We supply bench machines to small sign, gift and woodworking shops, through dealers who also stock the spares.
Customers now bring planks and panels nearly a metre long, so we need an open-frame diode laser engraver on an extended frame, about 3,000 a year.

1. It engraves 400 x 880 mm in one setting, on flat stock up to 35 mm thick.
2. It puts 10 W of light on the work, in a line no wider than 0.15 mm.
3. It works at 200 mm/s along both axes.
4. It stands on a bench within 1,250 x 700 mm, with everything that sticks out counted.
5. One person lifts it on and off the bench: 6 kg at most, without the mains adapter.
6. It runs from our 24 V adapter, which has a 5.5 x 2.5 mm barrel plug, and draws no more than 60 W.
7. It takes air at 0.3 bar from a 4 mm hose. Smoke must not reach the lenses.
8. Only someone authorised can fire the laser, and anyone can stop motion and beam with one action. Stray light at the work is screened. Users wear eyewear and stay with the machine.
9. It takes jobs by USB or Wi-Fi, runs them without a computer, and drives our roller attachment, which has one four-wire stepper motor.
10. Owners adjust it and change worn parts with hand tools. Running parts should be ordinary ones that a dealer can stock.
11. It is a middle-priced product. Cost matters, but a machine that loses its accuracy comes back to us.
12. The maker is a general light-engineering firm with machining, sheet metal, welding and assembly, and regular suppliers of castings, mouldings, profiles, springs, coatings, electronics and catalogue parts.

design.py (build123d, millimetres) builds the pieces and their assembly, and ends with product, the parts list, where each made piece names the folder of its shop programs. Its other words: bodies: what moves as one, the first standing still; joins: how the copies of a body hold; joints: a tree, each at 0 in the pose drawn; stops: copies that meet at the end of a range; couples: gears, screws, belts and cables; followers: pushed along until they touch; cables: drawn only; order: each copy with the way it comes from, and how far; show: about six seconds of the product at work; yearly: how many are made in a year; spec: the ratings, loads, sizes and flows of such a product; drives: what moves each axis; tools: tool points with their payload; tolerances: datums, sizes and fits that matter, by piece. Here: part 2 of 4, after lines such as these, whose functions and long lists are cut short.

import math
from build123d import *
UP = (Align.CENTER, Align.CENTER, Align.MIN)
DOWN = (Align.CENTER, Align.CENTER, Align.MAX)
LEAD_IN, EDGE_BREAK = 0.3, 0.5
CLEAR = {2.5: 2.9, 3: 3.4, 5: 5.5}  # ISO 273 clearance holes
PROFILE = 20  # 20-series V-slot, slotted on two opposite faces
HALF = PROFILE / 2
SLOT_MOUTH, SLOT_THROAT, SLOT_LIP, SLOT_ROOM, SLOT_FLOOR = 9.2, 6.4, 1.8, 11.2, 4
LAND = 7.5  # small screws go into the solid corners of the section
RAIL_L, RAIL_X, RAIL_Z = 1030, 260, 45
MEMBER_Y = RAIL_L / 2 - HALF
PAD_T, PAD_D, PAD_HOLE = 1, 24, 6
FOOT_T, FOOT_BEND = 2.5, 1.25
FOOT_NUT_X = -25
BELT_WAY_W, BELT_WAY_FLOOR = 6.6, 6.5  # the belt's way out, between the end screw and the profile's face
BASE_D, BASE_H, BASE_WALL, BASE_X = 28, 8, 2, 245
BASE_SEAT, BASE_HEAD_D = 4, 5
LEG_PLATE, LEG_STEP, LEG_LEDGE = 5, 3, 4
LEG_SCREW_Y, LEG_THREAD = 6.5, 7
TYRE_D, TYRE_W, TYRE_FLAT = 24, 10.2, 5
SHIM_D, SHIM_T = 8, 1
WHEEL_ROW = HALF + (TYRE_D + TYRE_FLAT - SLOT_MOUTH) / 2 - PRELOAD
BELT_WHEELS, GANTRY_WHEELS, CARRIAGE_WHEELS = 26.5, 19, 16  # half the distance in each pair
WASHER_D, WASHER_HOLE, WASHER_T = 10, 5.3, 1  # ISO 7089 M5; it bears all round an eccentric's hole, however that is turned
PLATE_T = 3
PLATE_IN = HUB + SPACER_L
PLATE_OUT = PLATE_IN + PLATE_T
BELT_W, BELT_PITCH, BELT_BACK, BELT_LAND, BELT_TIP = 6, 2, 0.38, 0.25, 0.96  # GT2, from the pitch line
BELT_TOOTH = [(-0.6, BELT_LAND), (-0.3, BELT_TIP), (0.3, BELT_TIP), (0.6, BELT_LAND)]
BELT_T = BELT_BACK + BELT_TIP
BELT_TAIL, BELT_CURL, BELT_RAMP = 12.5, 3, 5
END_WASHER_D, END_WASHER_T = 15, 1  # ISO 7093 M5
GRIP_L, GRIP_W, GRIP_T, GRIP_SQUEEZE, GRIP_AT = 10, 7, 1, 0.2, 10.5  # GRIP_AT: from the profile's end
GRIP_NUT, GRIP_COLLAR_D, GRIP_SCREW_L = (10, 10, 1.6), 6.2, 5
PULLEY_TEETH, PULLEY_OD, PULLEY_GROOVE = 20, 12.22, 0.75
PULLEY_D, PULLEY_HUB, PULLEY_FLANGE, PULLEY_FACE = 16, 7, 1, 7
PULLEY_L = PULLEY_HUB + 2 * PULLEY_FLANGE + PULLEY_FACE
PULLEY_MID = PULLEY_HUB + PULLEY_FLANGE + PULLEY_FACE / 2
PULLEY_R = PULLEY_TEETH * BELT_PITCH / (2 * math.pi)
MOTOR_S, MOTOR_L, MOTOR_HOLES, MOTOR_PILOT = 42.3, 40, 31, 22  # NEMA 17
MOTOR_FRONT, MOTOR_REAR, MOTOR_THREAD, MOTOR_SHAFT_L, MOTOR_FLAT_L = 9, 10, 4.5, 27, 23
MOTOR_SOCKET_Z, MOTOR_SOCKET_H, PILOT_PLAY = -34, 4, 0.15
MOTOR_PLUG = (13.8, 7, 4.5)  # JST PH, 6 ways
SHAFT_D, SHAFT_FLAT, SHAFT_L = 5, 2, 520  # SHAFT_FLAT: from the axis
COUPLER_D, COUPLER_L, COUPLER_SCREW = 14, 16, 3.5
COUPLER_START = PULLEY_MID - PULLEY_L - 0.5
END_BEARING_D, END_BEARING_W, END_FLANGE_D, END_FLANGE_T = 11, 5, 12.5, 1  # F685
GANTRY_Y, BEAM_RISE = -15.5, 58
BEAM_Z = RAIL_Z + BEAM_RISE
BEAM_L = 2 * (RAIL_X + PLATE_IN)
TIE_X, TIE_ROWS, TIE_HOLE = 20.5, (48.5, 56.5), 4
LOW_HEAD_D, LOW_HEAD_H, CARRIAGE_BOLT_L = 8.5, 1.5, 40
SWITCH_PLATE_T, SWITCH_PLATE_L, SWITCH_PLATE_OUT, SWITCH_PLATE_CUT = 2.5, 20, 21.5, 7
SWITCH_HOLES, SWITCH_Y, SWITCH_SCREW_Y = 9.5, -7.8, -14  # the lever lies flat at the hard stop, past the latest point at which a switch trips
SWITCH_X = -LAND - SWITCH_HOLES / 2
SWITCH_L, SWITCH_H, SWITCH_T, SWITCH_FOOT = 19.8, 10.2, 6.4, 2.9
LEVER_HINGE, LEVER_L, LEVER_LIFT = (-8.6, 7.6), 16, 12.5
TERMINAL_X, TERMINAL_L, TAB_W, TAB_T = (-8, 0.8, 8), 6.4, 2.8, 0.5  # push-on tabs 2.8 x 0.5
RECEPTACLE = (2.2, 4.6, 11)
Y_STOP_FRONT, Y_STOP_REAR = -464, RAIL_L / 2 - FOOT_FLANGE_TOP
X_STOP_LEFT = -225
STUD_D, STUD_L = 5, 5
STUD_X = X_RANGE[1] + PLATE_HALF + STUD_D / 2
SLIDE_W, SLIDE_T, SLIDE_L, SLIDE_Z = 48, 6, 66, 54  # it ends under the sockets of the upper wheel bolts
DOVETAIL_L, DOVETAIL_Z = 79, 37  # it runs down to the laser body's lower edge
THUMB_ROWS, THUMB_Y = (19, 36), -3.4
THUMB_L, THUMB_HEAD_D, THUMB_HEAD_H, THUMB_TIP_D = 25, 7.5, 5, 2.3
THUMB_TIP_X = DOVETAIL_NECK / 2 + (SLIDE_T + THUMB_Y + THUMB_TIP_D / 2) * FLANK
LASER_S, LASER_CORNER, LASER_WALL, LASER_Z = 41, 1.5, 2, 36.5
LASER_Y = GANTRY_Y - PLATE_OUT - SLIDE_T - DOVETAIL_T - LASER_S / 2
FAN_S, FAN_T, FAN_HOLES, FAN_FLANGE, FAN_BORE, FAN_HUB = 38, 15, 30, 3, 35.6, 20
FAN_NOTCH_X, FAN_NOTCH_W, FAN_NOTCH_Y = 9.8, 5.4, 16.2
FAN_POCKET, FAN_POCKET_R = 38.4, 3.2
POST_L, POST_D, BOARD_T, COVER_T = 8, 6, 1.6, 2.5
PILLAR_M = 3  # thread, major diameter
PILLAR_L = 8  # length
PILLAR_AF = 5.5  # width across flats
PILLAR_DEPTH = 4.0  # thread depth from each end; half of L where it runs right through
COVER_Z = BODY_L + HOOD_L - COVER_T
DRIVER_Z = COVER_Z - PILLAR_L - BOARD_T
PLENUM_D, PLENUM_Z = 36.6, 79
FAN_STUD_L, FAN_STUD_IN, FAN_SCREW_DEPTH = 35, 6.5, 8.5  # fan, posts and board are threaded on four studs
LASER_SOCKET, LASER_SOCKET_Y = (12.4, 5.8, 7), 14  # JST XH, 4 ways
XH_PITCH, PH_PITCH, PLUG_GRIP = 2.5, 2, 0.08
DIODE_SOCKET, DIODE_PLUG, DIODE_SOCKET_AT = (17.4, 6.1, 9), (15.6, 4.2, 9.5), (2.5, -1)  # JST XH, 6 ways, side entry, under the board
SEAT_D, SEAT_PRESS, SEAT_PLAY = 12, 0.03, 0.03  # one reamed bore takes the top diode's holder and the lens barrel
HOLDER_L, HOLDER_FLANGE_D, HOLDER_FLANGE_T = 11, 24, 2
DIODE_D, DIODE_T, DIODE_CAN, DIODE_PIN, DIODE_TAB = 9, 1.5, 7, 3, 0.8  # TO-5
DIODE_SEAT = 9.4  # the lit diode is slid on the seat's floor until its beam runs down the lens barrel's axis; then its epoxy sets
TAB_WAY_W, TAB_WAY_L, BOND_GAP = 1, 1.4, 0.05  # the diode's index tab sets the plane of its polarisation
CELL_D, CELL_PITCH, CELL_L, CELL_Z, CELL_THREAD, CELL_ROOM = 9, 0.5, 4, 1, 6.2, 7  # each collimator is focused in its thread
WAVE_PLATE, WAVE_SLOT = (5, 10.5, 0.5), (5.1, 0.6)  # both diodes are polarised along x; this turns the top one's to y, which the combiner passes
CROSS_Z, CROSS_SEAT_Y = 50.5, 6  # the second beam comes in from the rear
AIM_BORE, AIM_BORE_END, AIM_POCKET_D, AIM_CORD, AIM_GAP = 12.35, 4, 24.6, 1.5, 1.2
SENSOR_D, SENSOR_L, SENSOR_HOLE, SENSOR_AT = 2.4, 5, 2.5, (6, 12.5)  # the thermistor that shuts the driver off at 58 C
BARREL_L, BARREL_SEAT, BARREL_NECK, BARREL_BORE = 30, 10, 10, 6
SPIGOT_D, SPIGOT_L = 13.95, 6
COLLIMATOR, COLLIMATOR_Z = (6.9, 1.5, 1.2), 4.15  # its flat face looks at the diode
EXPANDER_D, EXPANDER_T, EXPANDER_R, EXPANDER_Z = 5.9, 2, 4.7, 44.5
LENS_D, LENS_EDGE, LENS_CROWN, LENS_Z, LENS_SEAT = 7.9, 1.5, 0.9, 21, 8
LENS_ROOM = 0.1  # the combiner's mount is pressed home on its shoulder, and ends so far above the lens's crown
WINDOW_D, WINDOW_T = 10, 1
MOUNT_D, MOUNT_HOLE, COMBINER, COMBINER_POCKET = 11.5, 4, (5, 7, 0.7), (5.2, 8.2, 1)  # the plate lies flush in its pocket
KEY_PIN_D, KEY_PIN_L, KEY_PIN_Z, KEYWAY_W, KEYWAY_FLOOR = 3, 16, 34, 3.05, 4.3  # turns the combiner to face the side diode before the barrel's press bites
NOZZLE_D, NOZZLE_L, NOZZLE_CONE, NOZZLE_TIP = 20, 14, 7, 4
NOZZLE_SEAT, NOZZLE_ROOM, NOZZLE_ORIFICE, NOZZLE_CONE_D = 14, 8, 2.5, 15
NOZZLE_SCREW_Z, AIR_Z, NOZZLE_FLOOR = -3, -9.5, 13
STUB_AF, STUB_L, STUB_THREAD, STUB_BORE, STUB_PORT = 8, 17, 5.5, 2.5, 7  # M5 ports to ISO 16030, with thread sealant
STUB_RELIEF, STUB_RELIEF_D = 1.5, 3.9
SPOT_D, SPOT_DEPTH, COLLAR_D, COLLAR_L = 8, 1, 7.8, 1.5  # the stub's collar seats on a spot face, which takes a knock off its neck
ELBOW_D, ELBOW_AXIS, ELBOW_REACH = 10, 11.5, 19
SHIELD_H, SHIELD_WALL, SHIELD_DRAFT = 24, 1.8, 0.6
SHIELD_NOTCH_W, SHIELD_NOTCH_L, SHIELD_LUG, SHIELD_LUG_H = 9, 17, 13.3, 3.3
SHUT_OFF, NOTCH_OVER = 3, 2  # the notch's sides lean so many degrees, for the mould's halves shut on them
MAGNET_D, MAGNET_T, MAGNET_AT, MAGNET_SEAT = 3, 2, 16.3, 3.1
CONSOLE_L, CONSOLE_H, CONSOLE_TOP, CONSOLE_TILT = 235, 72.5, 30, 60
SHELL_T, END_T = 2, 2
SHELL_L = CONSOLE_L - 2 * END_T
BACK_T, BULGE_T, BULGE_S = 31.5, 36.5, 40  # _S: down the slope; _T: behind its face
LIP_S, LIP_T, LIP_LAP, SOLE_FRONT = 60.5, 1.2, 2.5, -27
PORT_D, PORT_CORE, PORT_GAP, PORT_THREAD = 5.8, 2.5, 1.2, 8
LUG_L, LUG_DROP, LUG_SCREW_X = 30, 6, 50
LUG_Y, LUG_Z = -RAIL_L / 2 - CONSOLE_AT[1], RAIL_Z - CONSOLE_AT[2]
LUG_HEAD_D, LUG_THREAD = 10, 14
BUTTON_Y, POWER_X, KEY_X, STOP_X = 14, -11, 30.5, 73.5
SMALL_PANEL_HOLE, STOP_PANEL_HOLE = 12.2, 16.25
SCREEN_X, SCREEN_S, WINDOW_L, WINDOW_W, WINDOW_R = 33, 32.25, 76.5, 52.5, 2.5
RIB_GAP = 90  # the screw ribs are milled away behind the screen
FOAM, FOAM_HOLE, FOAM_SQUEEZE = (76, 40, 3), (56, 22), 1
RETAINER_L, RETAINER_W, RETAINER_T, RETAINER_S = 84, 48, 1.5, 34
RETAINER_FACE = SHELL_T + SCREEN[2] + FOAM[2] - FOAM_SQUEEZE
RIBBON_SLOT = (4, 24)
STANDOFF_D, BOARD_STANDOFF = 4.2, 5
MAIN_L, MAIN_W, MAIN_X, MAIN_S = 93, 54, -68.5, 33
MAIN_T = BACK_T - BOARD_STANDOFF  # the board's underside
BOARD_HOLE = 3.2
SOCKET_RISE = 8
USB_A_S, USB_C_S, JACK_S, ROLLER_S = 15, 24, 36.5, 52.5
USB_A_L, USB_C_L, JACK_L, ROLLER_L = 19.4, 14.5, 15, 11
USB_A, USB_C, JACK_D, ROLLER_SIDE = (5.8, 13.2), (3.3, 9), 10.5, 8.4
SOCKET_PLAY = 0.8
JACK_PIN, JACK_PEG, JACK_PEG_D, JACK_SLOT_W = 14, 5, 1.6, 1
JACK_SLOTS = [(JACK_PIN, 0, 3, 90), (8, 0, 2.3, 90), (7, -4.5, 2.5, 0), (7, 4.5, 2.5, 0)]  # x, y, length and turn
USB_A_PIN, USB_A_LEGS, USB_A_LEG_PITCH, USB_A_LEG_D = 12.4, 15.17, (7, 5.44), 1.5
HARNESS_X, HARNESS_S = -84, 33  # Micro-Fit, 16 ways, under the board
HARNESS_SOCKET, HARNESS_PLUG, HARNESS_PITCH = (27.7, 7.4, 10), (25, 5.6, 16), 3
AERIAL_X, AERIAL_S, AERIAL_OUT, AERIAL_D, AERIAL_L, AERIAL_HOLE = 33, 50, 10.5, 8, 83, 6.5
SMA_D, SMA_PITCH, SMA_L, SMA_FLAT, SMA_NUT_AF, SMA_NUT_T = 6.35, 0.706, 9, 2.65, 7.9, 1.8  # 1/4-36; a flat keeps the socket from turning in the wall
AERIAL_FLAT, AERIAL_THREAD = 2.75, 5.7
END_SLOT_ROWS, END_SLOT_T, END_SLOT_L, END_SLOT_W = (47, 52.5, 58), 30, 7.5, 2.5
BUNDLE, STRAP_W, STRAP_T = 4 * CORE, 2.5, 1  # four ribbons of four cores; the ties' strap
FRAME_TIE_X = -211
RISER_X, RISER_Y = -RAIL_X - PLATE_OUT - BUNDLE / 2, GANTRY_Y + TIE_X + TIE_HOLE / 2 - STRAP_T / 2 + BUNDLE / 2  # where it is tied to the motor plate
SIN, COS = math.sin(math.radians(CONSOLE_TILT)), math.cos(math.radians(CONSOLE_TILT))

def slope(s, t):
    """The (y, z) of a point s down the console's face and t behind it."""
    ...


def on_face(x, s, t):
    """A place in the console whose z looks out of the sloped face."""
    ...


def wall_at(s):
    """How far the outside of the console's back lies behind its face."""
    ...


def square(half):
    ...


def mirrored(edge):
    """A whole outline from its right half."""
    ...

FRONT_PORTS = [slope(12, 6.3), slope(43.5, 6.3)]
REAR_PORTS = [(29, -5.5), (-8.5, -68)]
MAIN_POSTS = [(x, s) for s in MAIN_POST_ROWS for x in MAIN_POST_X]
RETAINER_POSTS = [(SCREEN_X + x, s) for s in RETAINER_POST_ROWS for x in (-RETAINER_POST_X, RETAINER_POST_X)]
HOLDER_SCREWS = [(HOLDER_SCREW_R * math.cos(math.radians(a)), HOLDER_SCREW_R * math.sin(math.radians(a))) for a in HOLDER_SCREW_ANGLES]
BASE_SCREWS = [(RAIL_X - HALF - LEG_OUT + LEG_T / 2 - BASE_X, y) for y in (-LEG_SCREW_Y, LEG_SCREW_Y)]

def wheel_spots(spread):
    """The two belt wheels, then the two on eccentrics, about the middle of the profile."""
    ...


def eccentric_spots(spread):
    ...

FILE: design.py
def make_diode_holder():
    """The beam leaves at z = 0, through the collimator's thread and a slot for the wave plate; the diode is bonded in at the top with heat-conducting epoxy."""
    with BuildPart() as holder:
        Cylinder((SEAT_D - SEAT_PLAY) / 2, HOLDER_L, align=UP)
        chamfer(holder.edges().sort_by(Axis.Z)[0], LEAD_IN)
        with Locations((0, 0, HOLDER_L)):
            Cylinder(HOLDER_FLANGE_D / 2, HOLDER_FLANGE_T, align=DOWN)
            CounterBoreHole(DIODE_CAN / 2, DIODE_SEAT / 2, DIODE_T)
            with Locations(*HOLDER_SCREWS):
                Hole(CLEAR[2.5] / 2)
        with BuildSketch(Plane.XY.offset(HOLDER_L)):
            with Locations((DIODE_D / 2, 0)):
                SlotOverall(2 * TAB_WAY_L, TAB_WAY_W)
        extrude(amount=-DIODE_T, mode=Mode.SUBTRACT)
        Cylinder((CELL_D - CELL_PITCH) / 2, CELL_ROOM, align=UP, mode=Mode.SUBTRACT)
        Cylinder(CELL_D / 2, CELL_THREAD, align=UP, mode=Mode.SUBTRACT)
        Box(WAVE_SLOT[0], 2 * SEAT_D, WAVE_SLOT[1], align=UP, mode=Mode.SUBTRACT)
    return holder.part


def make_lens_barrel():
    """z = 0 is the shoulder under the laser body."""
    with BuildPart() as barrel:
        Cylinder(SPIGOT_D / 2, SPIGOT_L, align=DOWN)
        Cylinder((SEAT_D + SEAT_PRESS) / 2, BARREL_SEAT, align=UP)
        Cylinder(BARREL_NECK / 2, BARREL_L, align=UP)
        rims = barrel.edges().filter_by(GeomType.CIRCLE).group_by(Axis.Z)
        chamfer([rims[0][0], rims[2].sort_by(SortBy.RADIUS)[-1]], LEAD_IN)
        with Locations((0, 0, BARREL_L)):
            CounterBoreHole(BARREL_BORE / 2, LENS_SEAT / 2, BARREL_L - LENS_Z)
        with Locations((0, 0, -SPIGOT_L)):
            Cylinder(WINDOW_D / 2 + BOND_GAP, WINDOW_T, align=UP, mode=Mode.SUBTRACT)
    return barrel.part


MOUNT_SPIGOT = BARREL_L - LENS_Z - LENS_EDGE - LENS_CROWN - LENS_ROOM


def make_combiner_mount():
    """z = 0 stands on the lens barrel; the step in its bore carries the expander, and a pocket in the mitre the combiner. The keyway runs down its back."""
    cross = CROSS_Z - BARREL_L
    floor = Plane(Location((0, 0, cross), (45, 0, 0)))
    with BuildPart() as mount:
        Cylinder(MOUNT_D / 2, cross + MOUNT_D, align=UP)
        Cylinder((LENS_SEAT + SEAT_PRESS) / 2, MOUNT_SPIGOT, align=DOWN)
        chamfer(mount.edges().sort_by(Axis.Z)[0], LEAD_IN)
        Cylinder(MOUNT_HOLE / 2, 3 * BARREL_L, mode=Mode.SUBTRACT)
        with Locations((0, 0, EXPANDER_Z - BARREL_L)):
            Cylinder(BARREL_BORE / 2, BARREL_L, align=DOWN, mode=Mode.SUBTRACT)
        split(bisect_by=floor.offset(COMBINER[2]), keep=Keep.BOTTOM)
        with BuildSketch(floor):
            RectangleRounded(*COMBINER_POCKET)
        extrude(amount=2 * COMBINER[2], mode=Mode.SUBTRACT)
        with Locations(Location((0, 0, cross), (-90, 0, 0))):
            Cylinder(MOUNT_HOLE / 2, MOUNT_D, align=UP, mode=Mode.SUBTRACT)
        with Locations((0, KEYWAY_FLOOR, 0)):
            Box(KEYWAY_W, MOUNT_D, cross + MOUNT_D, align=(Align.CENTER, Align.MIN, Align.MIN), mode=Mode.SUBTRACT)
    return mount.part


def make_nozzle():
    """z = 0 lies against the laser body; air comes in from -x."""
    tip = -NOZZLE_L - NOZZLE_CONE
    throat = -NOZZLE_FLOOR - (NOZZLE_ROOM - NOZZLE_ORIFICE) / 2 / math.tan(math.radians(59))
    with BuildPart() as nozzle:
        with BuildSketch(Plane.XZ):
            Polygon((NOZZLE_ORIFICE / 2, tip), (NOZZLE_TIP / 2, tip), (NOZZLE_CONE_D / 2, -NOZZLE_L), (NOZZLE_D / 2 - EDGE_BREAK, -NOZZLE_L), (NOZZLE_D / 2, EDGE_BREAK - NOZZLE_L),
                    (NOZZLE_D / 2, -LEAD_IN), (NOZZLE_D / 2 - LEAD_IN, 0), (NOZZLE_SEAT / 2 + LEAD_IN, 0), (NOZZLE_SEAT / 2, -LEAD_IN), (NOZZLE_SEAT / 2, -SPIGOT_L),
                    (NOZZLE_ROOM / 2, -SPIGOT_L), (NOZZLE_ROOM / 2, -NOZZLE_FLOOR), (NOZZLE_ORIFICE / 2, throat), align=None)
        revolve(axis=Axis.Z)
        for z, thread in ((NOZZLE_SCREW_Z, 3), (AIR_Z, 5)):
            with Locations(Location((0, 0, z), (0, -90, 0))):
                Cylinder(thread / 2, NOZZLE_D, align=UP, mode=Mode.SUBTRACT)
        with Locations(Location((SPOT_DEPTH - NOZZLE_D / 2, 0, AIR_Z), (0, -90, 0))):
            Cylinder(SPOT_D / 2, NOZZLE_D, align=UP, mode=Mode.SUBTRACT)
    return nozzle.part


def make_air_stub():
    """z = 0 bears on the nozzle; M5 outside below, M5 inside above."""
    with BuildPart() as stub:
        with BuildSketch(Plane.XY.offset(COLLAR_L)):
            RegularPolygon(STUB_AF / 2, 6, major_radius=False)
        extrude(amount=STUB_L - COLLAR_L)
        Cylinder(COLLAR_D / 2, COLLAR_L, align=UP)
        Cylinder(STUB_RELIEF_D / 2, STUB_THREAD, align=DOWN)
        with Locations((0, 0, -STUB_RELIEF)):
            Cylinder(5 / 2, STUB_THREAD - STUB_RELIEF, align=DOWN)
        chamfer(stub.edges().sort_by(Axis.Z)[0], EDGE_BREAK)
        with Locations((0, 0, STUB_L)):
            CounterBoreHole(STUB_BORE / 2, 5 / 2, STUB_PORT)
    return stub.part


def shield_room():
    """The inside of the shield, which widens downward."""
    inside = LASER_S - 2 * SHIELD_WALL
    with BuildPart() as room:
        with BuildSketch():
            RectangleRounded(inside, inside, 0.6)
        extrude(amount=-SHIELD_H, taper=-SHIELD_DRAFT)
    return room.part


def plain_shield():
    lug = LASER_S / 2 - SHIELD_WALL / 2 - SHIELD_LUG
    with BuildPart() as shield:
        with BuildSketch():
            RectangleRounded(LASER_S, LASER_S, LASER_CORNER)
        extrude(amount=-SHIELD_H, taper=SHIELD_DRAFT)
        add(shield_room(), mode=Mode.SUBTRACT)
        with BuildSketch():
            with Locations(*square(SHIELD_LUG + lug / 2)):
                RectangleRounded(lug, lug, 1)
        extrude(amount=-SHIELD_LUG_H, taper=1)
        fillet(shield.edges(Select.NEW).filter_by_position(Axis.Z, -SHIELD_H, -1), 0.5)
    return shield.part


def make_shield():
    """z = 0 lies against the laser body."""
    with BuildPart() as shield:
        add(plain_shield())
        with Locations(*square(MAGNET_AT)):
            Cylinder(MAGNET_SEAT / 2, MAGNET_T, align=DOWN, mode=Mode.SUBTRACT)
        add(shield_notch(), mode=Mode.SUBTRACT)
    return shield.part


def shield_notch():
    """The air stub's way through the left wall; it reaches NOTCH_OVER past both of the wall's faces."""
    lean, half = math.tan(math.radians(SHUT_OFF)), SHIELD_NOTCH_W / 2
    end = half * math.tan(math.radians(45 - SHUT_OFF / 2)) - SHIELD_NOTCH_L
    with BuildPart() as notch:
        with BuildSketch(Plane.YZ.offset(-LASER_S / 2 - NOTCH_OVER)):
            with BuildLine():
                sides = Polyline((-half, end), (-half + end * lean, 0), (half - end * lean, 0), (half, end))
                ThreePointArc(sides @ 1, (0, -SHIELD_NOTCH_L), sides @ 0)
            make_face()
        extrude(amount=SHIELD_WALL + 2 * NOTCH_OVER, dir=(1, 0, 0))
    return notch.part


# ================================================================ console
def console_corners(inset):
    """The console's section as (y, z), or the inside of a wall so thick."""
    def meet(a, b):
        (p, q, c), (r, s, d) = a, b
        return (c * s - q * d) / (p * s - q * r), (p * d - c * r) / (p * s - q * r)

    knee = slope(BULGE_S, BACK_T)
    sides = [(-SIN, COS, 0), (-SIN, -COS, -SIN * SOLE_FRONT + COS * CONSOLE_H), (0, -1, CONSOLE_H), (SIN, -COS, BULGE_T), (SIN, COS, SIN * knee[0] + COS * knee[1]),
             (SIN, -COS, BACK_T), (SIN, COS, SIN * CONSOLE_TOP), (0, 1, 0)]  # outward normal and distance: face, chin, sole, bulge, knee, back, shoulder, top
    lines = [(p, q, c - inset) for p, q, c in sides]
    return [meet(lines[k - 1], lines[k]) for k in range(len(lines))]


def console_outline():
    corners = console_corners(0)
    nose = (corners[1][0] - LIP_T * COS / SIN, corners[1][1] + LIP_T)
    with BuildSketch() as outline:
        Polygon(corners[0], slope(LIP_S, 0), slope(LIP_S, -LIP_T), nose, *corners[2:], align=None)
        fillet(outline.vertices().sort_by_distance((0, 0))[0], 3)
        fillet([outline.vertices().sort_by_distance(p)[0] for p in (nose, *corners[2:5], corners[6])], 1.5)
    return outline.sketch


def front_share():
    """The part of the console's wall that belongs to the front shell: the top, and the face down to under the lip."""
    low = LIP_S + LIP_LAP
    with BuildSketch() as share:
        Polygon((2 * CONSOLE_TOP, -SHELL_T), (2 * CONSOLE_TOP, 1), slope(-5, -5), slope(LIP_S - 0.1, -5), slope(LIP_S - 0.1, 0), slope(low, 0), slope(low, SHELL_T + 1),
                slope(5, SHELL_T + 1), (CONSOLE_TOP / 2, -SHELL_T - 1), (CONSOLE_TOP / 2, -SHELL_T), align=None)
    return share.sketch


def screw_ports(spots, turns):
    """Open cores for the end plates' M3 screws."""
    with BuildSketch() as cores:
        for spot, turn in zip(spots, turns):
            with Locations(spot):
                Circle(PORT_CORE / 2)
                Rectangle(PORT_D * 0.6, PORT_GAP, rotation=turn, align=(Align.MIN, Align.CENTER))
    return cores.sketch


def front_section():
    with BuildSketch() as section:
        add(console_outline())
        Polygon(*console_corners(SHELL_T), align=None, mode=Mode.SUBTRACT)
        add(front_share(), mode=Mode.INTERSECT)
        with Locations(*FRONT_PORTS):
            Circle(PORT_D / 2)
            Rectangle(PORT_D, SHELL_T, rotation=CONSOLE_TILT + 90, align=(Align.MIN, Align.CENTER))
        add(screw_ports(FRONT_PORTS, [CONSOLE_TILT - 90] * 2), mode=Mode.SUBTRACT)
    return section.sketch


LUG_FOOT = LUG_Z - LUG_DROP
LUG = [(LUG_Y, (LUG_Y * SIN - BACK_T) / COS), ((BACK_T + LUG_FOOT * COS) / SIN, LUG_FOOT), (LUG_Y, LUG_FOOT)]  # bears on the front member


def rear_section():
    with BuildSketch() as section:
        add(console_outline())
        Polygon(*console_corners(SHELL_T), align=None, mode=Mode.SUBTRACT)
        with Locations(*REAR_PORTS):
            Circle(PORT_D / 2)
        with Locations(REAR_PORTS[0]):
            Rectangle(PORT_D / 2, PORT_D, align=(Align.MAX, Align.MIN), rotation=-30)
        add(front_share(), mode=Mode.SUBTRACT)
        add(screw_ports(REAR_PORTS, [200, 90]), mode=Mode.SUBTRACT)
    return section.sketch


def shell_bar(section, ports):
    with BuildPart() as shell:
        extrude(Plane.YZ * section, amount=SHELL_L / 2, both=True)
        with Locations(*[Location((end * SHELL_L / 2, y, z), (0, -90 * end, 0)) for y, z in ports for end in (-1, 1)]):
            Cylinder(3 / 2, PORT_THREAD, align=UP, mode=Mode.SUBTRACT)
    return shell.part


PANEL_HOLES = [(POWER_X, SMALL_PANEL_HOLE), (KEY_X, SMALL_PANEL_HOLE), (STOP_X, STOP_PANEL_HOLE)]


def make_front_shell():
    with BuildPart() as shell:
        add(shell_bar(front_section(), FRONT_PORTS))
        with Locations(on_face(SCREEN_X, SCREEN_S, SHELL_T)):
            Box(RIB_GAP, WINDOW_W, RETAINER_FACE, align=DOWN, mode=Mode.SUBTRACT)
        with BuildSketch(Plane(on_face(SCREEN_X, SCREEN_S, 0))):
            RectangleRounded(WINDOW_L, WINDOW_W, WINDOW_R)
        extrude(amount=-SHELL_T, mode=Mode.SUBTRACT)
        chamfer(shell.edges(Select.LAST).group_by(Axis((0, 0, 0), (0, -SIN, COS)))[-1], EDGE_BREAK)
        for x, d in PANEL_HOLES:
            with Locations((x, BUTTON_Y, 0)):
                Cylinder(d / 2, SHELL_T, align=DOWN, mode=Mode.SUBTRACT)
    return shell.part


HARNESS_WINDOW = (HARNESS_SOCKET[0] + 2.3, HARNESS_SOCKET[1] + 2.6, 2.2)
BACK_HOLES = [(x, s, STANDOFF_D) for x, s in MAIN_POSTS] + [(x, s, CLEAR[3]) for x, s in RETAINER_POSTS]


def aerial_hole():
    with BuildSketch() as hole:
        Circle(AERIAL_HOLE / 2)
        split(bisect_by=Plane.YZ.offset(AERIAL_FLAT), keep=Keep.BOTTOM)
        fillet(hole.vertices().group_by(Axis.X)[-1], 1.6)
    return hole.sketch


def make_rear_shell():
    with BuildPart() as shell:
        add(shell_bar(rear_section(), REAR_PORTS))
        with BuildSketch(Plane.YZ.offset(-LUG_SCREW_X), Plane.YZ.offset(LUG_SCREW_X)):
            Polygon(*LUG, align=None)
        extrude(amount=LUG_L / 2, both=True)
        with Locations(*[Location((x, LUG_Y, LUG_Z), (90, 0, 0)) for x in (-LUG_SCREW_X, LUG_SCREW_X)]):
            Cylinder(5 / 2, LUG_THREAD, align=UP, mode=Mode.SUBTRACT)
        with BuildSketch(Plane(on_face(HARNESS_X, HARNESS_S, BACK_T))):
            RectangleRounded(*HARNESS_WINDOW)
        extrude(amount=SHELL_T, mode=Mode.SUBTRACT)
        extrude(on_face(AERIAL_X, AERIAL_S, BULGE_T) * aerial_hole(), amount=SHELL_T, mode=Mode.SUBTRACT)
        for x, s, d in BACK_HOLES:
            with Locations(on_face(x, s, wall_at(s))):
                Cylinder(d / 2, SHELL_T, align=UP, mode=Mode.SUBTRACT)
    return shell.part


SOCKET_T = MAIN_T - BOARD_T - SOCKET_RISE


def end_plate(sockets):
    """Drawn flat: its x and y are the console's y and z."""
    with BuildPart() as plate:
        with BuildSketch():
            add(console_outline())
            with Locations(*FRONT_PORTS, *REAR_PORTS):
                Circle(CLEAR[3] / 2, mode=Mode.SUBTRACT)
            with Locations(*[slope(s, END_SLOT_T) for s in END_SLOT_ROWS]):
                SlotOverall(END_SLOT_L, END_SLOT_W, rotation=-CONSOLE_TILT, mode=Mode.SUBTRACT)
            if sockets:
                for s, (wide, tall), corner in ((USB_A_S, USB_A, 0.6), (USB_C_S, USB_C, 2), (ROLLER_S, (ROLLER_SIDE, ROLLER_SIDE), 0.6)):
                    with Locations(slope(s, SOCKET_T)):
                        RectangleRounded(wide + SOCKET_PLAY, tall + SOCKET_PLAY, corner, rotation=CONSOLE_TILT, mode=Mode.SUBTRACT)
                with Locations(slope(JACK_S, SOCKET_T)):
                    Circle((JACK_D + SOCKET_PLAY) / 2, mode=Mode.SUBTRACT)
        extrude(amount=END_T)
    return plate.part


def make_left_end():
    return end_plate(True)


def make_right_end():
    return end_plate(False)


def make_retainer():
    """z = 0 faces the screen; the standoffs are pressed in from there."""
    with BuildPart() as plate:
        with BuildSketch():
            RectangleRounded(RETAINER_L, RETAINER_W, 3)
            with Locations(*[(x - SCREEN_X, RETAINER_S - s) for x, s in RETAINER_POSTS]):
                Circle(STANDOFF_D / 2, mode=Mode.SUBTRACT)
            SlotOverall(RIBBON_SLOT[1], RIBBON_SLOT[0], rotation=90, mode=Mode.SUBTRACT)
        extrude(amount=-RETAINER_T)
    return plate.part


def make_screen_foam():
    with BuildPart() as foam:
        with BuildSketch():
            RectangleRounded(*FOAM[:2], 3)
            RectangleRounded(*FOAM_HOLE, 3, mode=Mode.SUBTRACT)
        extrude(amount=FOAM[2])
    return foam.part


MAIN_HOLES = [(x - MAIN_X, MAIN_S - s) for x, s in MAIN_POSTS]
MOUTH_X = -CONSOLE_L / 2 - MAIN_X


def make_main_board():
    with BuildPart() as board:
        with BuildSketch():
            RectangleRounded(MAIN_L, MAIN_W, 2)
            with Locations(*MAIN_HOLES):
                Circle(BOARD_HOLE / 2, mode=Mode.SUBTRACT)
            for x, y, length, turn in JACK_SLOTS:
                with Locations((MOUTH_X + x, MAIN_S - JACK_S + y)):
                    SlotOverall(length, JACK_SLOT_W, rotation=turn, mode=Mode.SUBTRACT)
            with Locations((MOUTH_X + JACK_PEG, MAIN_S - JACK_S)):
                Circle(JACK_PEG_D / 2, mode=Mode.SUBTRACT)
            with Locations((MOUTH_X + USB_A_LEGS, MAIN_S - USB_A_S)), GridLocations(*USB_A_LEG_PITCH, 2, 2):
                Circle(USB_A_LEG_D / 2, mode=Mode.SUBTRACT)
        extrude(amount=BOARD_T)
    return board.part


# ================================================================ standard parts
KEY_AF = {2.5: 1.5, 3: 2, 5: 3}


def screw_from(head, d, length, top, key):
    """A socket screw from the outline (r, z) of its head, listed from the shank outward."""
    point = 0.12 * d
    with BuildPart() as screw:
        with BuildSketch(Plane.XZ):
            with BuildLine():
                Polyline((0, top), (0, -length), (d / 2 - point, -length), (d / 2, point - length), *head)
                if head[-1][1] < top:
                    RadiusArc(head[-1], (0.4 * d, top), -0.9 * d)
                    Line((0.4 * d, top), (0, top))
                else:
                    Line(head[-1], (0, top))
            make_face()
        revolve(axis=Axis.Z)
        with BuildSketch(Plane.XY.offset(top)):
            RegularPolygon(key / 2, 6, major_radius=False)
        extrude(amount=-0.38 * d, mode=Mode.SUBTRACT)
    return screw.part


def make_button_screw(d, length):  # ISO 7380
    return screw_from([(d / 2, 0), (0.95 * d, 0), (0.95 * d, 0.08 * d)], d, length, 0.55 * d, KEY_AF[d])


def make_cap_screw(d, length):  # ISO 4762
    r = 0.9 * d
    return screw_from([(d / 2, 0), (r, 0), (r, 0.9 * d), (r - 0.1 * d, d)], d, length, d, d - 0.5)


def make_sunk_screw(length):  # ISO 10642 M3
    return screw_from([(1.5, -1.86), (3.36, 0)], 3, length, 0, KEY_AF[3])


def make_low_screw(length):  # M5
    return screw_from([(2.5, 0), (LOW_HEAD_D / 2, 0), (LOW_HEAD_D / 2, LOW_HEAD_H - 0.2), (LOW_HEAD_D / 2 - 0.2, LOW_HEAD_H)], 5, length, LOW_HEAD_H, KEY_AF[5])


def make_set_screw(d, length):  # ISO 4026
    return screw_from([(d / 2, 0)], d, length, 0, d / 2)


def make_fan_stud():  # threaded rod M3
    with BuildPart() as stud:
        Cylinder(3 / 2, FAN_STUD_L, align=DOWN)
        chamfer(stud.edges().sort_by(Axis.Z)[0], LEAD_IN)
    return stud.part


def make_pillar_standoff():
    up = (Align.CENTER, Align.CENTER, Align.MIN)
    with BuildPart() as standoff:
        Cylinder(0.59 * PILLAR_AF, PILLAR_L, align=up)
        chamfer(standoff.edges().filter_by(GeomType.CIRCLE), 0.08 * PILLAR_AF)  # turned ends, which cut the hexagon's corners
        with BuildSketch():
            RegularPolygon(PILLAR_AF / 2, 6, major_radius=False, rotation=30)
        extrude(amount=PILLAR_L, mode=Mode.INTERSECT)
        with Locations((0, 0, 0), (0, 0, PILLAR_L - PILLAR_DEPTH)):
            Cylinder(PILLAR_M / 2, PILLAR_DEPTH, align=up, mode=Mode.SUBTRACT)  # threads, at their major diameter
    return standoff.part


def make_aerial_nut():
    with BuildPart() as nut:
        with BuildSketch():
            RegularPolygon(SMA_NUT_AF / 2, 6, major_radius=False)
            Circle(SMA_D / 2, mode=Mode.SUBTRACT)
        extrude(amount=SMA_NUT_T)
    return nut.part


def make_belt_nut():  # flat slide-in nut for slot 6; z = 0 bears under the lips, and its collar stands between them
    with BuildPart() as nut:
        Box(*GRIP_NUT, align=DOWN)
        Cylinder(GRIP_COLLAR_D / 2, GRIP_NUT[2], align=UP)
        Hole(5 / 2)
    return nut.part


def make_aim_ring():
    with BuildPart() as ring:
        Torus((SEAT_D + AIM_CORD) / 2, AIM_CORD / 2)
    return ring.part


def make_lock_nut():  # ISO 7040 M5
    with BuildPart() as nut:
        Cylinder(4.7, 4.7, align=UP)
        chamfer(nut.edges().filter_by(GeomType.CIRCLE), 0.6)
        with BuildSketch():
            RegularPolygon(8 / 2, 6, major_radius=False, rotation=30)
        extrude(amount=4.7, mode=Mode.INTERSECT)
        with Locations((0, 0, 4.7)):
            Cone(3.75, 3.2, 1.5, align=UP)
        Hole(5 / 2)
    return nut.part


def make_slot_nut():  # hammer nut for slot 6; z = 0 bears under the lips, the slot runs along x
    with BuildPart() as nut:
        with BuildSketch(Plane.YZ):
            Polygon(*mirrored([(4, -3.1), (5, -2.1), (5, 0), (2.9, 0), (2.9, 1.3)]), align=None)
        extrude(amount=2.9, both=True)
        Hole(5 / 2)
    return nut.part


def make_thumb_screw():
    """z = 0 is its tip."""
    with BuildPart() as screw:
        Cylinder(3 / 2, THUMB_L, align=UP)
        chamfer(screw.edges().sort_by(Axis.Z)[0], 0.6, (3 - THUMB_TIP_D) / 2, reference=screw.faces().filter_by(GeomType.CYLINDER)[0])
        with BuildSketch(Plane.XY.offset(THUMB_L)):
            Circle(THUMB_HEAD_D / 2)
            with PolarLocations(THUMB_HEAD_D / 2, 24):
                Rectangle(0.45, 0.45, rotation=45, mode=Mode.SUBTRACT)
        extrude(amount=THUMB_HEAD_H)
    return screw.part


def make_end_bearing_outer():
    """z = 0 is the face of the flange."""
    with BuildPart() as ring:
        Cylinder(END_BEARING_D / 2, END_BEARING_W, align=DOWN)
        Cylinder(END_FLANGE_D / 2, END_FLANGE_T, align=DOWN)
        Hole(7.2 / 2)
    return ring.part


# ================================================================ bought units
def make_motor_case():
    """z = 0 is the flange's face, the shaft points to +z, and the socket stands at -y."""
    with BuildPart() as case:
        for top, length, corner in ((0, MOTOR_FRONT, 4), (-MOTOR_FRONT, MOTOR_L - MOTOR_FRONT - MOTOR_REAR, 6.5), (MOTOR_REAR - MOTOR_L, MOTOR_REAR, 4)):
            with BuildSketch(Plane.XY.offset(top)) as section:
                side = MOTOR_S - 0.3 * (corner > 4)
                Rectangle(side, side)
                chamfer(section.vertices(), corner)
            extrude(amount=-length)
        Cylinder(MOTOR_PILOT / 2, 2, align=UP)
        with Locations((0, 0, 2)):
            CounterBoreHole(SHAFT_D / 2 + 0.1, 4.5, 0.6, MOTOR_FRONT + 2)
        with Locations(*square(MOTOR_HOLES / 2)):
            Cylinder(3 / 2, MOTOR_THREAD, align=DOWN, mode=Mode.SUBTRACT)
        with Locations(*[(x, y, -MOTOR_L) for x, y in square(MOTOR_HOLES / 2)]):  # the case screws
            Cylinder(3, 2.5, align=UP, mode=Mode.SUBTRACT)
            with Locations((0, 0, 0.6)):
                Cylinder(2.5, 2, align=UP)
        with Locations((0, 0, -MOTOR_L)):  # the rear bearing's opening
            Cylinder(4.5, 2, align=UP, mode=Mode.SUBTRACT)
            with Locations((0, 0, 0.8)):
                Cylinder(SHAFT_D / 2, 2, align=UP)
        with Locations((0, -MOTOR_S / 2 - MOTOR_SOCKET_H / 2, MOTOR_SOCKET_Z)):
            Box(MOTOR_PLUG[0] + 2.4, MOTOR_SOCKET_H, MOTOR_PLUG[2] + 3)
            Box(MOTOR_PLUG[0] + 0.1, MOTOR_SOCKET_H, MOTOR_PLUG[2] - PLUG_GRIP, mode=Mode.SUBTRACT)
    return case.part

def make_motor_shaft():
    with BuildPart() as shaft:
        with Locations((0, 0, MOTOR_SHAFT_L)):
            Cylinder(SHAFT_D / 2, MOTOR_SHAFT_L + MOTOR_FRONT - 0.2, align=DOWN)
        chamfer(shaft.edges().sort_by(Axis.Z)[-1], LEAD_IN)
        with Locations((0, -SHAFT_FLAT, MOTOR_SHAFT_L)):
            Box(SHAFT_D, SHAFT_D, MOTOR_FLAT_L, align=(Align.CENTER, Align.MAX, Align.MAX), mode=Mode.SUBTRACT)
    return shaft.part


def plug_housing(wide, thick, tall, ways, pitch):
    """A crimp housing that stands on z = 0; the wires leave its top."""
    with BuildPart() as plug:
        Box(wide, thick, tall, align=UP)
        with Locations((0, 0, tall)):
            with GridLocations(pitch, 0, ways, 1):
                Box(0.65 * pitch, 0.6 * thick, 1, align=DOWN, mode=Mode.SUBTRACT)
    return plug.part


def plug_socket(size, plug):
    """A shrouded header on z = 0, with the room for that plug."""
    with BuildPart() as socket:
        Box(*size, align=UP)
        with Locations((0, 0, 1)):
            Box(plug[0] + 0.1, plug[1] - PLUG_GRIP, size[2], align=UP, mode=Mode.SUBTRACT)
    return socket.part


def make_pulley():
    """z = 0 is the hub's end; the set screws lie along x and y."""
    with BuildPart() as pulley:
        Cylinder(PULLEY_D / 2, PULLEY_HUB + PULLEY_FLANGE, align=UP)
        with BuildSketch(Plane.XY.offset(PULLEY_HUB + PULLEY_FLANGE)):
            Circle(PULLEY_OD / 2)
            with PolarLocations(PULLEY_OD / 2, PULLEY_TEETH):
                RectangleRounded(2 * PULLEY_GROOVE, 1.25, 0.5, mode=Mode.SUBTRACT)
        extrude(amount=PULLEY_FACE)
        with Locations((0, 0, PULLEY_L)):
            Cylinder(PULLEY_D / 2, PULLEY_FLANGE, align=DOWN)
        Hole(SHAFT_D / 2)
        with Locations(Location((0, 0, PULLEY_HUB / 2), (0, 90, 0)), Location((0, 0, PULLEY_HUB / 2), (-90, 0, 0))):
            Cylinder(3 / 2, PULLEY_D, align=UP, mode=Mode.SUBTRACT)
    return pulley.part


def make_belt_run(length, plate):
    """The open belt where it lies still: teeth down in the slot and under a pad at each end, then up past the washer's rim and out as a tail."""
    line, face, lift, held = SLOT_FLOOR + BELT_TIP, length / 2 + plate, END_WASHER_D / 2, length / 2 - GRIP_AT + GRIP_L / 2
    teeth = [(x + u, line - depth) for x in range(1, int(held), BELT_PITCH) for u, depth in BELT_TOOTH]
    rise, tail = [(held, SLOT_FLOOR), (length / 2, BELT_WAY_FLOOR), (face, lift)], face + BELT_TAIL
    back = [(x, z + BELT_T) for x, z in reversed(rise)]
    with BuildPart() as belt:
        with BuildSketch():
            with BuildLine():
                Polyline((0, line - BELT_LAND), *teeth, *rise)
                TangentArc(rise[-1], (tail, lift + BELT_CURL), tangent=(1, 0))
                Line((tail, lift + BELT_CURL), (tail - 0.6, lift + BELT_CURL + 1.2))
                TangentArc(back[0], (tail - 0.6, lift + BELT_CURL + 1.2), tangent=(1, 0))
                Polyline(*back, (0, line + BELT_BACK))
                mirror(about=Plane.YZ)
            make_face()
        extrude(amount=BELT_W / 2, both=True)
    return belt.part


def make_belt_loop():
    """The same belt where it is lifted: under one wheel, over the pulley and under the other. This wave travels with the axis."""
    wheel = TYRE_D / 2 + BELT_BACK
    wrap, ramp = math.asin((wheel + PULLEY_R) / BELT_WHEELS), math.radians(BELT_RAMP)
    fall = (WHEEL_ROW - wheel * math.cos(ramp) - SLOT_FLOOR - BELT_T - BELT_TIP) / math.sin(ramp)
    legs = [(PULLEY_R * wrap, -1 / PULLEY_R), (BELT_WHEELS * math.cos(wrap), 0), (wheel * (wrap - ramp), 1 / wheel), (fall, 0)]  # length, curvature

    def at(s, out):
        x, y, heading = 0, WHEEL_ROW + PULLEY_R, 0
        for length, bend in legs:
            step = max(min(s, length), 0)
            chord = 2 * math.sin(step * bend / 2) / bend if bend else step
            x, y = x + chord * math.cos(heading + step * bend / 2), y + chord * math.sin(heading + step * bend / 2)
            heading, s = heading + step * bend, s - step
        return x - out * math.sin(heading), y + out * math.cos(heading)

    ends = [sum(length for length, _ in legs[:k]) for k in range(len(legs) + 1)]
    teeth = [at(s + u, -depth) for s in range(0, int(ends[-1]) - 1, BELT_PITCH) for u, depth in BELT_TOOTH if s + u > 0]
    with BuildPart() as belt:
        with BuildSketch():
            with BuildLine():
                Polyline(at(0, -BELT_TIP), *teeth, at(ends[-1], -BELT_TIP), at(ends[-1], BELT_BACK))
                for (_, bend), start, end in zip(legs, ends, ends[1:]):
                    if bend:
                        ThreePointArc(at(start, BELT_BACK), at((start + end) / 2, BELT_BACK), at(end, BELT_BACK))
                    else:
                        Line(at(start, BELT_BACK), at(end, BELT_BACK))
                mirror(about=Plane.YZ)
            make_face()
        extrude(amount=BELT_W / 2, both=True)
    return belt.part


def make_switch_case():
    """z = 0 is a broad side; the origin lies between the screw holes, the lever at +y."""
    top = SWITCH_H - SWITCH_FOOT
    with BuildPart() as case:
        with Locations((0, top - SWITCH_H / 2, 0)):
            Box(SWITCH_L, SWITCH_H, SWITCH_T, align=UP)
        chamfer(case.edges().filter_by(Axis.Z), 0.4)
        with GridLocations(SWITCH_HOLES, 0, 2, 1):
            Hole(2.6 / 2)
        with Locations((-2.5, top - 1.4, SWITCH_T / 2)):
            Box(2.9, 2.8, 2.1, mode=Mode.SUBTRACT)  # the plunger's guide
        with Locations((*LEVER_HINGE, SWITCH_T / 2)):
            Cylinder(0.65, 3.8, mode=Mode.SUBTRACT)
        with Locations(*[(x, -SWITCH_FOOT - TERMINAL_L / 2, SWITCH_T / 2) for x in TERMINAL_X]):
            Box(TAB_T, TERMINAL_L, TAB_W)
    return case.part


def make_receptacle():
    """A sleeved push-on receptacle; the tab enters at z = 0."""
    with BuildPart() as receptacle:
        Box(*RECEPTACLE, align=UP)
        Box(TAB_T - PLUG_GRIP, TAB_W + 0.1, TERMINAL_L, align=UP, mode=Mode.SUBTRACT)
    return receptacle.part


def make_switch_lever():
    with BuildPart() as lever:
        with Locations(Location((*LEVER_HINGE, SWITCH_T / 2), (0, 0, LEVER_LIFT))):
            Cylinder(0.6, 3.6)
            Box(LEVER_L, 0.3, 3.6, align=(Align.MIN, Align.CENTER, Align.CENTER))
        with Locations(Location((-2.5, SWITCH_H - SWITCH_FOOT - 1, SWITCH_T / 2), (-90, 0, 0))):
            Cylinder(1, 2.55, align=UP)  # the plunger, which follows the lever
    return lever.part


def make_fan_frame():
    """z = 0 is the outlet face."""
    with BuildPart() as frame:
        with BuildSketch(Plane.XY, Plane.XY.offset(FAN_T - FAN_FLANGE)):
            RectangleRounded(FAN_S, FAN_S, FAN_POCKET_R)
            with Locations((FAN_NOTCH_X, FAN_NOTCH_Y)):  # the leads' way past the flanges
                Rectangle(FAN_NOTCH_W, FAN_S, align=(Align.CENTER, Align.MIN), mode=Mode.SUBTRACT)
        extrude(amount=FAN_FLANGE)
        Cylinder(FAN_S / 2 - 0.4, FAN_T, align=UP)
        Cylinder(FAN_BORE / 2, FAN_T, align=UP, mode=Mode.SUBTRACT)
        with BuildSketch():
            Circle(FAN_HUB / 2)
            with PolarLocations((FAN_HUB + FAN_BORE) / 4, 3, 30):
                Rectangle((FAN_BORE - FAN_HUB) / 2 + 0.8, 2.5)
        extrude(amount=2.5)
        with Locations(*square(FAN_HOLES / 2)):
            Hole(BOARD_HOLE / 2)
    return frame.part


def make_fan_rotor():
    low, high = 2.9, FAN_T - 0.5
    with BuildPart() as rotor:
        with Locations(*[Rot(0, 0, k * 360 / 7) * Location((FAN_BORE / 3, 0, (low + high) / 2), (-35, 0, 0)) for k in range(7)]):
            Box(FAN_BORE / 3 + 1, 0.9, FAN_T - 3)
        with Locations((0, 0, low)):
            Cylinder(FAN_BORE / 2 - 0.6, high - low, align=UP, mode=Mode.INTERSECT)
            Cylinder(FAN_HUB / 2, high - low, align=UP)
    return rotor.part


def make_diode():
    """z = 0 is the back of the flange; the beam leaves toward -z."""
    with BuildPart() as diode:
        Cylinder(DIODE_D / 2, DIODE_T, align=DOWN)
        Cylinder(6.6 / 2, 5, align=DOWN)
        with Locations((DIODE_D / 2, 0, 0)):
            Box(2 * DIODE_TAB, DIODE_TAB, DIODE_T / 2, align=DOWN)
        with GridLocations(2.54, 0, 2, 1):
            Cylinder(0.3, DIODE_PIN, align=UP)
    return diode.part


def make_lens(d, edge, crown):
    with BuildPart() as lens:
        with BuildSketch(Plane.XZ):
            with BuildLine():
                Polyline((0, edge + crown), (0, 0), (d / 2, 0), (d / 2, edge))
                TangentArc((0, edge + crown), (d / 2, edge), tangent=(1, 0))
            make_face()
        revolve(axis=Axis.Z)
    return lens.part


def make_lens_cell():
    """z = 0 is the end that a screwdriver turns; the collimator lies on the step in its bore."""
    step = COLLIMATOR_Z - COLLIMATOR[1] - CELL_Z
    with BuildPart() as cell:
        Cylinder(CELL_D / 2, CELL_L, align=UP)
        with Locations((0, 0, CELL_L)):
            CounterBoreHole(COLLIMATOR[0] / 2 - 0.1, (COLLIMATOR[0] + BOND_GAP) / 2, CELL_L - step)
        Box(CELL_D, 1, 0.6, align=UP, mode=Mode.SUBTRACT)
    return cell.part


def make_expander():
    """z = 0 is the rim of its hollow face."""
    with BuildPart() as lens:
        Cylinder(EXPANDER_D / 2, EXPANDER_T, align=DOWN)
        with Locations((0, 0, math.sqrt(EXPANDER_R ** 2 - (MOUNT_HOLE / 2) ** 2))):
            Sphere(EXPANDER_R, mode=Mode.SUBTRACT)
    return lens.part


def disc(d, thick):
    with BuildPart() as part:
        Cylinder(d / 2, thick, align=UP)
    return part.part


def block(*size):
    with BuildPart() as part:
        Box(*size, align=UP)
    return part.part


def make_elbow_stud():
    """z = 0 seats on the port."""
    with BuildPart() as stud:
        with BuildSketch():
            RegularPolygon(8 / 2, 6, major_radius=False)
        extrude(amount=4)
        Cylinder(5 / 2, 4, align=DOWN)
        Cylinder(2.25, 8, align=UP)
        Hole(STUB_BORE / 2)
    return stud.part


def make_elbow_body():
    """The tube goes in from +x."""
    with BuildPart() as body:
        with Locations((0, 0, 4)):
            Cylinder(7.5 / 2, ELBOW_AXIS - 4, align=UP)
        with Locations(Location((0, 0, ELBOW_AXIS), (0, 90, 0))):
            Sphere(ELBOW_D / 2)
            Cylinder(ELBOW_D / 2, ELBOW_REACH - 2.5, align=UP)
            Cylinder(3, ELBOW_REACH, align=UP)
            with Locations((0, 0, ELBOW_REACH)):
                Cylinder(4.5, 1.4, align=DOWN)  # release collar
                CounterBoreHole(STUB_BORE / 2, 4.1 / 2, 14, ELBOW_REACH + 1)
        Cylinder(2.25, 8, align=UP, mode=Mode.SUBTRACT)
        Cylinder(STUB_BORE / 2, ELBOW_AXIS, align=UP, mode=Mode.SUBTRACT)
    return body.part


def panel_switch(head_h, room_d, lit=False):
    """A switch in an M12 barrel; z = 0 is the panel's front."""
    with BuildPart() as body:
        Cylinder(14.5 / 2, head_h, align=UP)
        chamfer(body.edges().sort_by(Axis.Z)[-1], 0.8)
        Cylinder(12 / 2, 11, align=DOWN)
        Cylinder(10 / 2, 17, align=DOWN)
        with Locations((-2.5, 0, -17), (2.5, 0, -17)):
            Box(0.5, 2.2, 5, align=DOWN)
        if lit:
            with Locations((0, -3.2, -17), (0, 3.2, -17)):
                Box(2.2, 0.5, 5, align=DOWN)
        with Locations((0, 0, head_h)):
            Cylinder(room_d / 2, 5, align=DOWN, mode=Mode.SUBTRACT)
    return body.part


def make_power_button():
    with BuildPart() as button:
        with Locations((0, 0, -1.5)):
            Cylinder(9.4 / 2, 3, align=UP)  # the light ring
            Cylinder(7 / 2, 3.8, align=UP)
        fillet(button.edges().sort_by(Axis.Z)[-1], 0.4)
    return button.part


def make_key_barrel():
    with BuildPart() as barrel:
        with Locations((0, 0, 4.3)):
            Cylinder(8.4 / 2, 4.7, align=DOWN)
            Cylinder(6.8 / 2, 3, align=DOWN, mode=Mode.SUBTRACT)
            Cylinder(5 / 2, 3, align=DOWN)
            Box(1.2, 7, 1.5, align=DOWN, mode=Mode.SUBTRACT)
    return barrel.part


def panel_nut(thread, flats, sides):
    with BuildPart() as nut:
        with BuildSketch(Plane.XY.offset(-SHELL_T)):
            RegularPolygon(flats / 2, sides, major_radius=False)
            Circle(thread / 2, mode=Mode.SUBTRACT)
        extrude(amount=-3)
    return nut.part


def make_stop_body():
    with BuildPart() as body:
        Cylinder(18 / 2, 4, align=UP)
        Cylinder(14 / 2, 10, align=UP)
        Cylinder(16 / 2, 10, align=DOWN)
        Box(12, 10, 23, align=DOWN)
        with Locations((-3.5, 0, -23), (3.5, 0, -23)):
            Box(0.5, 2.8, 6, align=DOWN)
    return body.part


def make_stop_head():
    with BuildPart() as head:
        with BuildSketch(Plane.XZ) as half:
            Polygon((7.1, 13.2), (7.1, 7), (9.5, 7), (10.5, 11), (12, 11), (12, 17), (0, 17.5), (0, 13.2), align=None)
            fillet(half.vertices().sort_by_distance((12, 17))[0], 1)
        revolve(axis=Axis.Z)
        with Locations((0, 0, 11)):
            with PolarLocations(12.2, 36):
                Cylinder(0.55, 7, align=UP, mode=Mode.SUBTRACT)
    return head.part


def board_socket(wide, tall, long, corner, tongue):
    """An upright socket on the board (z = 0); its mouth lies at x = 0 and looks toward -x."""
    with BuildPart() as socket:
        with BuildSketch(Plane.YZ):
            with Locations((0, SOCKET_RISE)):
                RectangleRounded(wide, tall, corner)
        extrude(amount=long)
        with Locations((END_T + 1, 0, 0)):
            Box(long - END_T - 1, wide + 0.4, SOCKET_RISE, align=(Align.MIN, Align.CENTER, Align.MIN))
        with BuildSketch(Plane.YZ):
            with Locations((0, SOCKET_RISE)):
                RectangleRounded(wide - 0.7, tall - 0.7, corner - 0.3)
                Rectangle(*tongue, mode=Mode.SUBTRACT)
        extrude(amount=9, mode=Mode.SUBTRACT)
    return socket.part


def make_jack():  # 5.5 x 2.5 barrel socket
    with BuildPart() as jack:
        with Locations((END_T + 1, 0, 0)):
            Box(JACK_L - END_T - 1, 9, SOCKET_RISE + 4.5, align=(Align.MIN, Align.CENTER, Align.MIN))
        with Locations(Location((0, 0, SOCKET_RISE), (0, 90, 0))):
            Cylinder(JACK_D / 2, END_T + 1, align=UP)
            Cylinder(6 / 2, 10, align=UP, mode=Mode.SUBTRACT)
            with Locations((0, 0, 1.5)):
                Cylinder(2.5 / 2, 9, align=UP)
    return jack.part


def make_aerial_socket():
    """An SMA bulkhead socket; z = 0 bears on the inside of the wall."""
    with BuildPart() as socket:
        Cylinder(SMA_D / 2, SMA_L, align=DOWN)
        split(bisect_by=Plane.YZ.offset(SMA_FLAT), keep=Keep.BOTTOM)
        with BuildSketch():
            RegularPolygon(8 / 2, 6, major_radius=False)
        extrude(amount=2)
        Cylinder(2.5 / 2, 6, align=UP)
    return socket.part


def make_aerial():
    """z = 0 bears on the socket's nut; the rod is folded toward +x."""
    out = AERIAL_OUT - SMA_NUT_T
    with BuildPart() as aerial:
        with Locations(Location((-AERIAL_D / 2, 0, -out), (0, 90, 0))):
            Cylinder(AERIAL_D / 2, AERIAL_L + AERIAL_D / 2, align=UP)
        fillet(aerial.edges().filter_by(GeomType.CIRCLE), 2.5)
        Cylinder(9 / 2, out - 2, align=DOWN)
        Cylinder(SMA_D / 2, AERIAL_THREAD, align=DOWN, mode=Mode.SUBTRACT)
    return aerial.part


def make_cable_tie(edge):
    """A tie drawn tight round what it holds, of which edge is the right half; its head stands at +y."""
    with BuildPart() as tie:
        with BuildSketch():
            held = Polygon(*mirrored(edge), align=None)
            offset(amount=STRAP_T)
            with Locations((0, edge[-1][1])):
                Rectangle(4.5, 4, align=(Align.CENTER, Align.MIN))
            add(held, mode=Mode.SUBTRACT)
        extrude(amount=STRAP_W / 2, both=True)
    return tie.part


# ================================================================ places
FLIP, TURN = Rot(180, 0, 0), Rot(0, 180, 0)


def place(origin, x_dir, z_dir):
    return Plane(origin, x_dir, z_dir).location


# A wheel set's x runs along its profile, y toward its belt, and z toward its plate.
LEFT = place((-RAIL_X, GANTRY_Y, RAIL_Z), (0, -1, 0), (-1, 0, 0))
RIGHT = place((RAIL_X, GANTRY_Y, RAIL_Z), (0, 1, 0), (1, 0, 0))
CARRIAGE = place((0, GANTRY_Y, BEAM_Z), (1, 0, 0), (0, 1, 0))
SETS = [(LEFT, GANTRY_WHEELS), (RIGHT, GANTRY_WHEELS), (CARRIAGE, CARRIAGE_WHEELS)]
WHEELS = [at * Pos(x, y, 0) for at, spread in SETS for x, y in wheel_spots(spread)]
FIXED_WHEELS = [w for k, w in enumerate(WHEELS) if k % 4 < 2]
WHEEL_WASHERS = [w * Pos(0, 0, PLATE_OUT) for k, w in enumerate(WHEELS) if k % 4 >= 2]
WHEEL_SEATS = [w * Pos(0, 0, PLATE_OUT + WASHER_T * (k % 4 >= 2)) for k, w in enumerate(WHEELS)]  # where a bolt's head or nut bears on the outer plate
BEARINGS = [w * side * Pos(0, 0, SHIM_T / 2) for w in WHEELS for side in (Pos(), FLIP)]
ECCENTRICS = [at * Pos(x, y, PLATE_IN) * Rot(0, 0, 180 * (x > 0)) * FLIP for at, spread in SETS for x, y in eccentric_spots(spread)]
MOTORS = [LEFT * Pos(0, WHEEL_ROW, PLATE_OUT) * FLIP, CARRIAGE * Pos(0, WHEEL_ROW, PLATE_OUT) * TURN]
MOTOR_PLUGS = [m * Location((0, -MOTOR_S / 2, MOTOR_SOCKET_Z), (90, 0, 0)) for m in MOTORS]
PULLEYS = [m * Pos(0, 0, PLATE_OUT - PULLEY_MID) * Rot(0, 0, 180) for m in MOTORS] + [RIGHT * Pos(0, WHEEL_ROW, -PULLEY_MID)]
PULLEY_SCREWS = [p * Pos(0, 0, PULLEY_HUB / 2) * turn * Pos(0, 0, seat + 5) for p in PULLEYS for turn, seat in ((Rot(-90, 0, 0), SHAFT_FLAT), (Rot(0, 90, 0), SHAFT_D / 2))]
COUPLER = LEFT * Pos(0, WHEEL_ROW, COUPLER_START) * TURN
COUPLER_SCREWS = [COUPLER * Location((0, SHAFT_FLAT + 5, z), (-90, 0, 0)) for z in (COUPLER_SCREW, COUPLER_L - COUPLER_SCREW)]
END_BEARING = RIGHT * Pos(0, WHEEL_ROW, PLATE_OUT)

# Corners: front left, front right, rear left, rear right; each as (side, end).
CORNERS = [(side, end) for end in (-1, 1) for side in (-1, 1)]
FEET = {(side, end): Location((side * RAIL_X, end * RAIL_L / 2, RAIL_Z), (0, 0, 180 * (end > 0))) for side, end in CORNERS}
SLOT_SCREWS = [place((side * (RAIL_X + FOOT_NUT_X), end * (RAIL_L / 2 + FOOT_T), RAIL_Z), (1, 0, 0), (0, end, 0)) for side, end in CORNERS]
SIDE_SCREWS = [place((side * (RAIL_X + HALF + FOOT_T), end * MEMBER_Y, RAIL_Z), (0, 1, 0), (side, 0, 0)) for side, end in CORNERS]
BAR_ENDS = [place((side * RAIL_X, end * (RAIL_L / 2 + FOOT_T), RAIL_Z), (1, 0, 0), (0, end, 0)) for side, end in CORNERS] + [at * Pos(0, BEAM_RISE, PLATE_OUT) for at in (LEFT, RIGHT)]
GRIPS = ([place((side * RAIL_X, end * (RAIL_L / 2 - GRIP_AT), RAIL_Z), (0, end, 0), (0, 0, 1)) for side, end in CORNERS]
         + [place((end * (BEAM_L / 2 - GRIP_AT), GANTRY_Y, BEAM_Z), (end, 0, 0), (0, 0, -1)) for end in (-1, 1)])  # x runs out of the slot's end, z out of its mouth
MEMBERS = [place((0, y, RAIL_Z), (0, 0, 1), (0, 1, 0)) for y in (-MEMBER_Y, MEMBER_Y)]
SIDES = [Rot(0, 0, 180), Pos()]
LEGS = [side * Pos(RAIL_X - HALF, 0, RAIL_Z) for side in SIDES]
BASES = [side * Pos(BASE_X, 0, PAD_T) for side in SIDES]
SWITCH_PLATES = [Pos(-RAIL_X, Y_STOP_FRONT, RAIL_Z + HALF), Location((X_STOP_LEFT, GANTRY_Y, BEAM_Z + HALF), (0, 0, -90))]
SWITCHES = [p * Pos(SWITCH_X, SWITCH_Y, SWITCH_PLATE_T) for p in SWITCH_PLATES]
RECEPTACLES = [s * Location((x, -SWITCH_FOOT - EDGE_BREAK, SWITCH_T / 2), (90, 0, 0)) for s in SWITCHES for x in TERMINAL_X[::2]]  # on the common and normally closed tabs
STUD = Location((STUD_X, GANTRY_Y + HALF, BEAM_Z - LAND), (-90, 0, 0))
SHORT_SCREWS = ([leg * Location((-LEG_PLATE, y, LAND), (0, -90, 0)) for leg in LEGS for y in (-LEG_SCREW_Y, LEG_SCREW_Y)]
                + [base * Pos(x, y, BASE_H - BASE_SEAT) * FLIP for base in BASES for x, y in BASE_SCREWS]
                + [s * Pos(-SWITCH_HOLES / 2, 0, SWITCH_T) for s in SWITCHES] + [STUD * Pos(0, 0, STUD_L)])

SLIDE = Pos(0, GANTRY_Y - PLATE_OUT, SLIDE_Z)
THUMBS = [SLIDE * Location((THUMB_TIP_X, THUMB_Y, z), (0, 90, 0)) for z in THUMB_ROWS]
LASER = Pos(0, LASER_Y, LASER_Z)
DOVETAIL = Pos(0, LASER_Y + LASER_S / 2, DOVETAIL_Z)
HOLDERS = [LASER * Pos(0, 0, PLENUM_Z + HOLDER_FLANGE_T - HOLDER_L), LASER * Location((0, CROSS_SEAT_Y, CROSS_Z), (-90, 0, 0))]
STUB = LASER * Location((SPOT_DEPTH - NOZZLE_D / 2, 0, AIR_Z), (0, -90, 0))
ELBOW = STUB * Pos(0, 0, STUB_L)
LASER_PLUG_AT = LASER * Pos(0, LASER_SOCKET_Y, DRIVER_Z + BOARD_T)
DIODE_PLUG_AT = LASER * Location((*DIODE_SOCKET_AT, DRIVER_Z - DIODE_SOCKET[1] / 2), (-90, 0, 0))
BRACKET = LASER * Pos(0, 0, COVER_Z + COVER_T)
SENSOR = LASER * Pos(*SENSOR_AT, PLENUM_Z - SENSOR_L)

# The harness is tied under the front member, twice to the motor plate, and twice to the laser's bracket, with a ribbon on each side of it.
FRAME_TIE = place((FRAME_TIE_X, -MEMBER_Y, RAIL_Z - HALF - BUNDLE / 2), (0, -1, 0), (1, 0, 0))
FRAME_TIE_EDGE = [(HALF, -BUNDLE / 2 - PROFILE), (HALF, -BUNDLE / 2), (BUNDLE / 2, BUNDLE / 2)]
GANTRY_TIES = [Location((RISER_X, RISER_Y, RAIL_Z + z), (0, 0, 90)) for z in TIE_ROWS]
GANTRY_TIE_EDGE = [(BUNDLE / 2, -BUNDLE / 2 - PLATE_T), (BUNDLE / 2, BUNDLE / 2)]
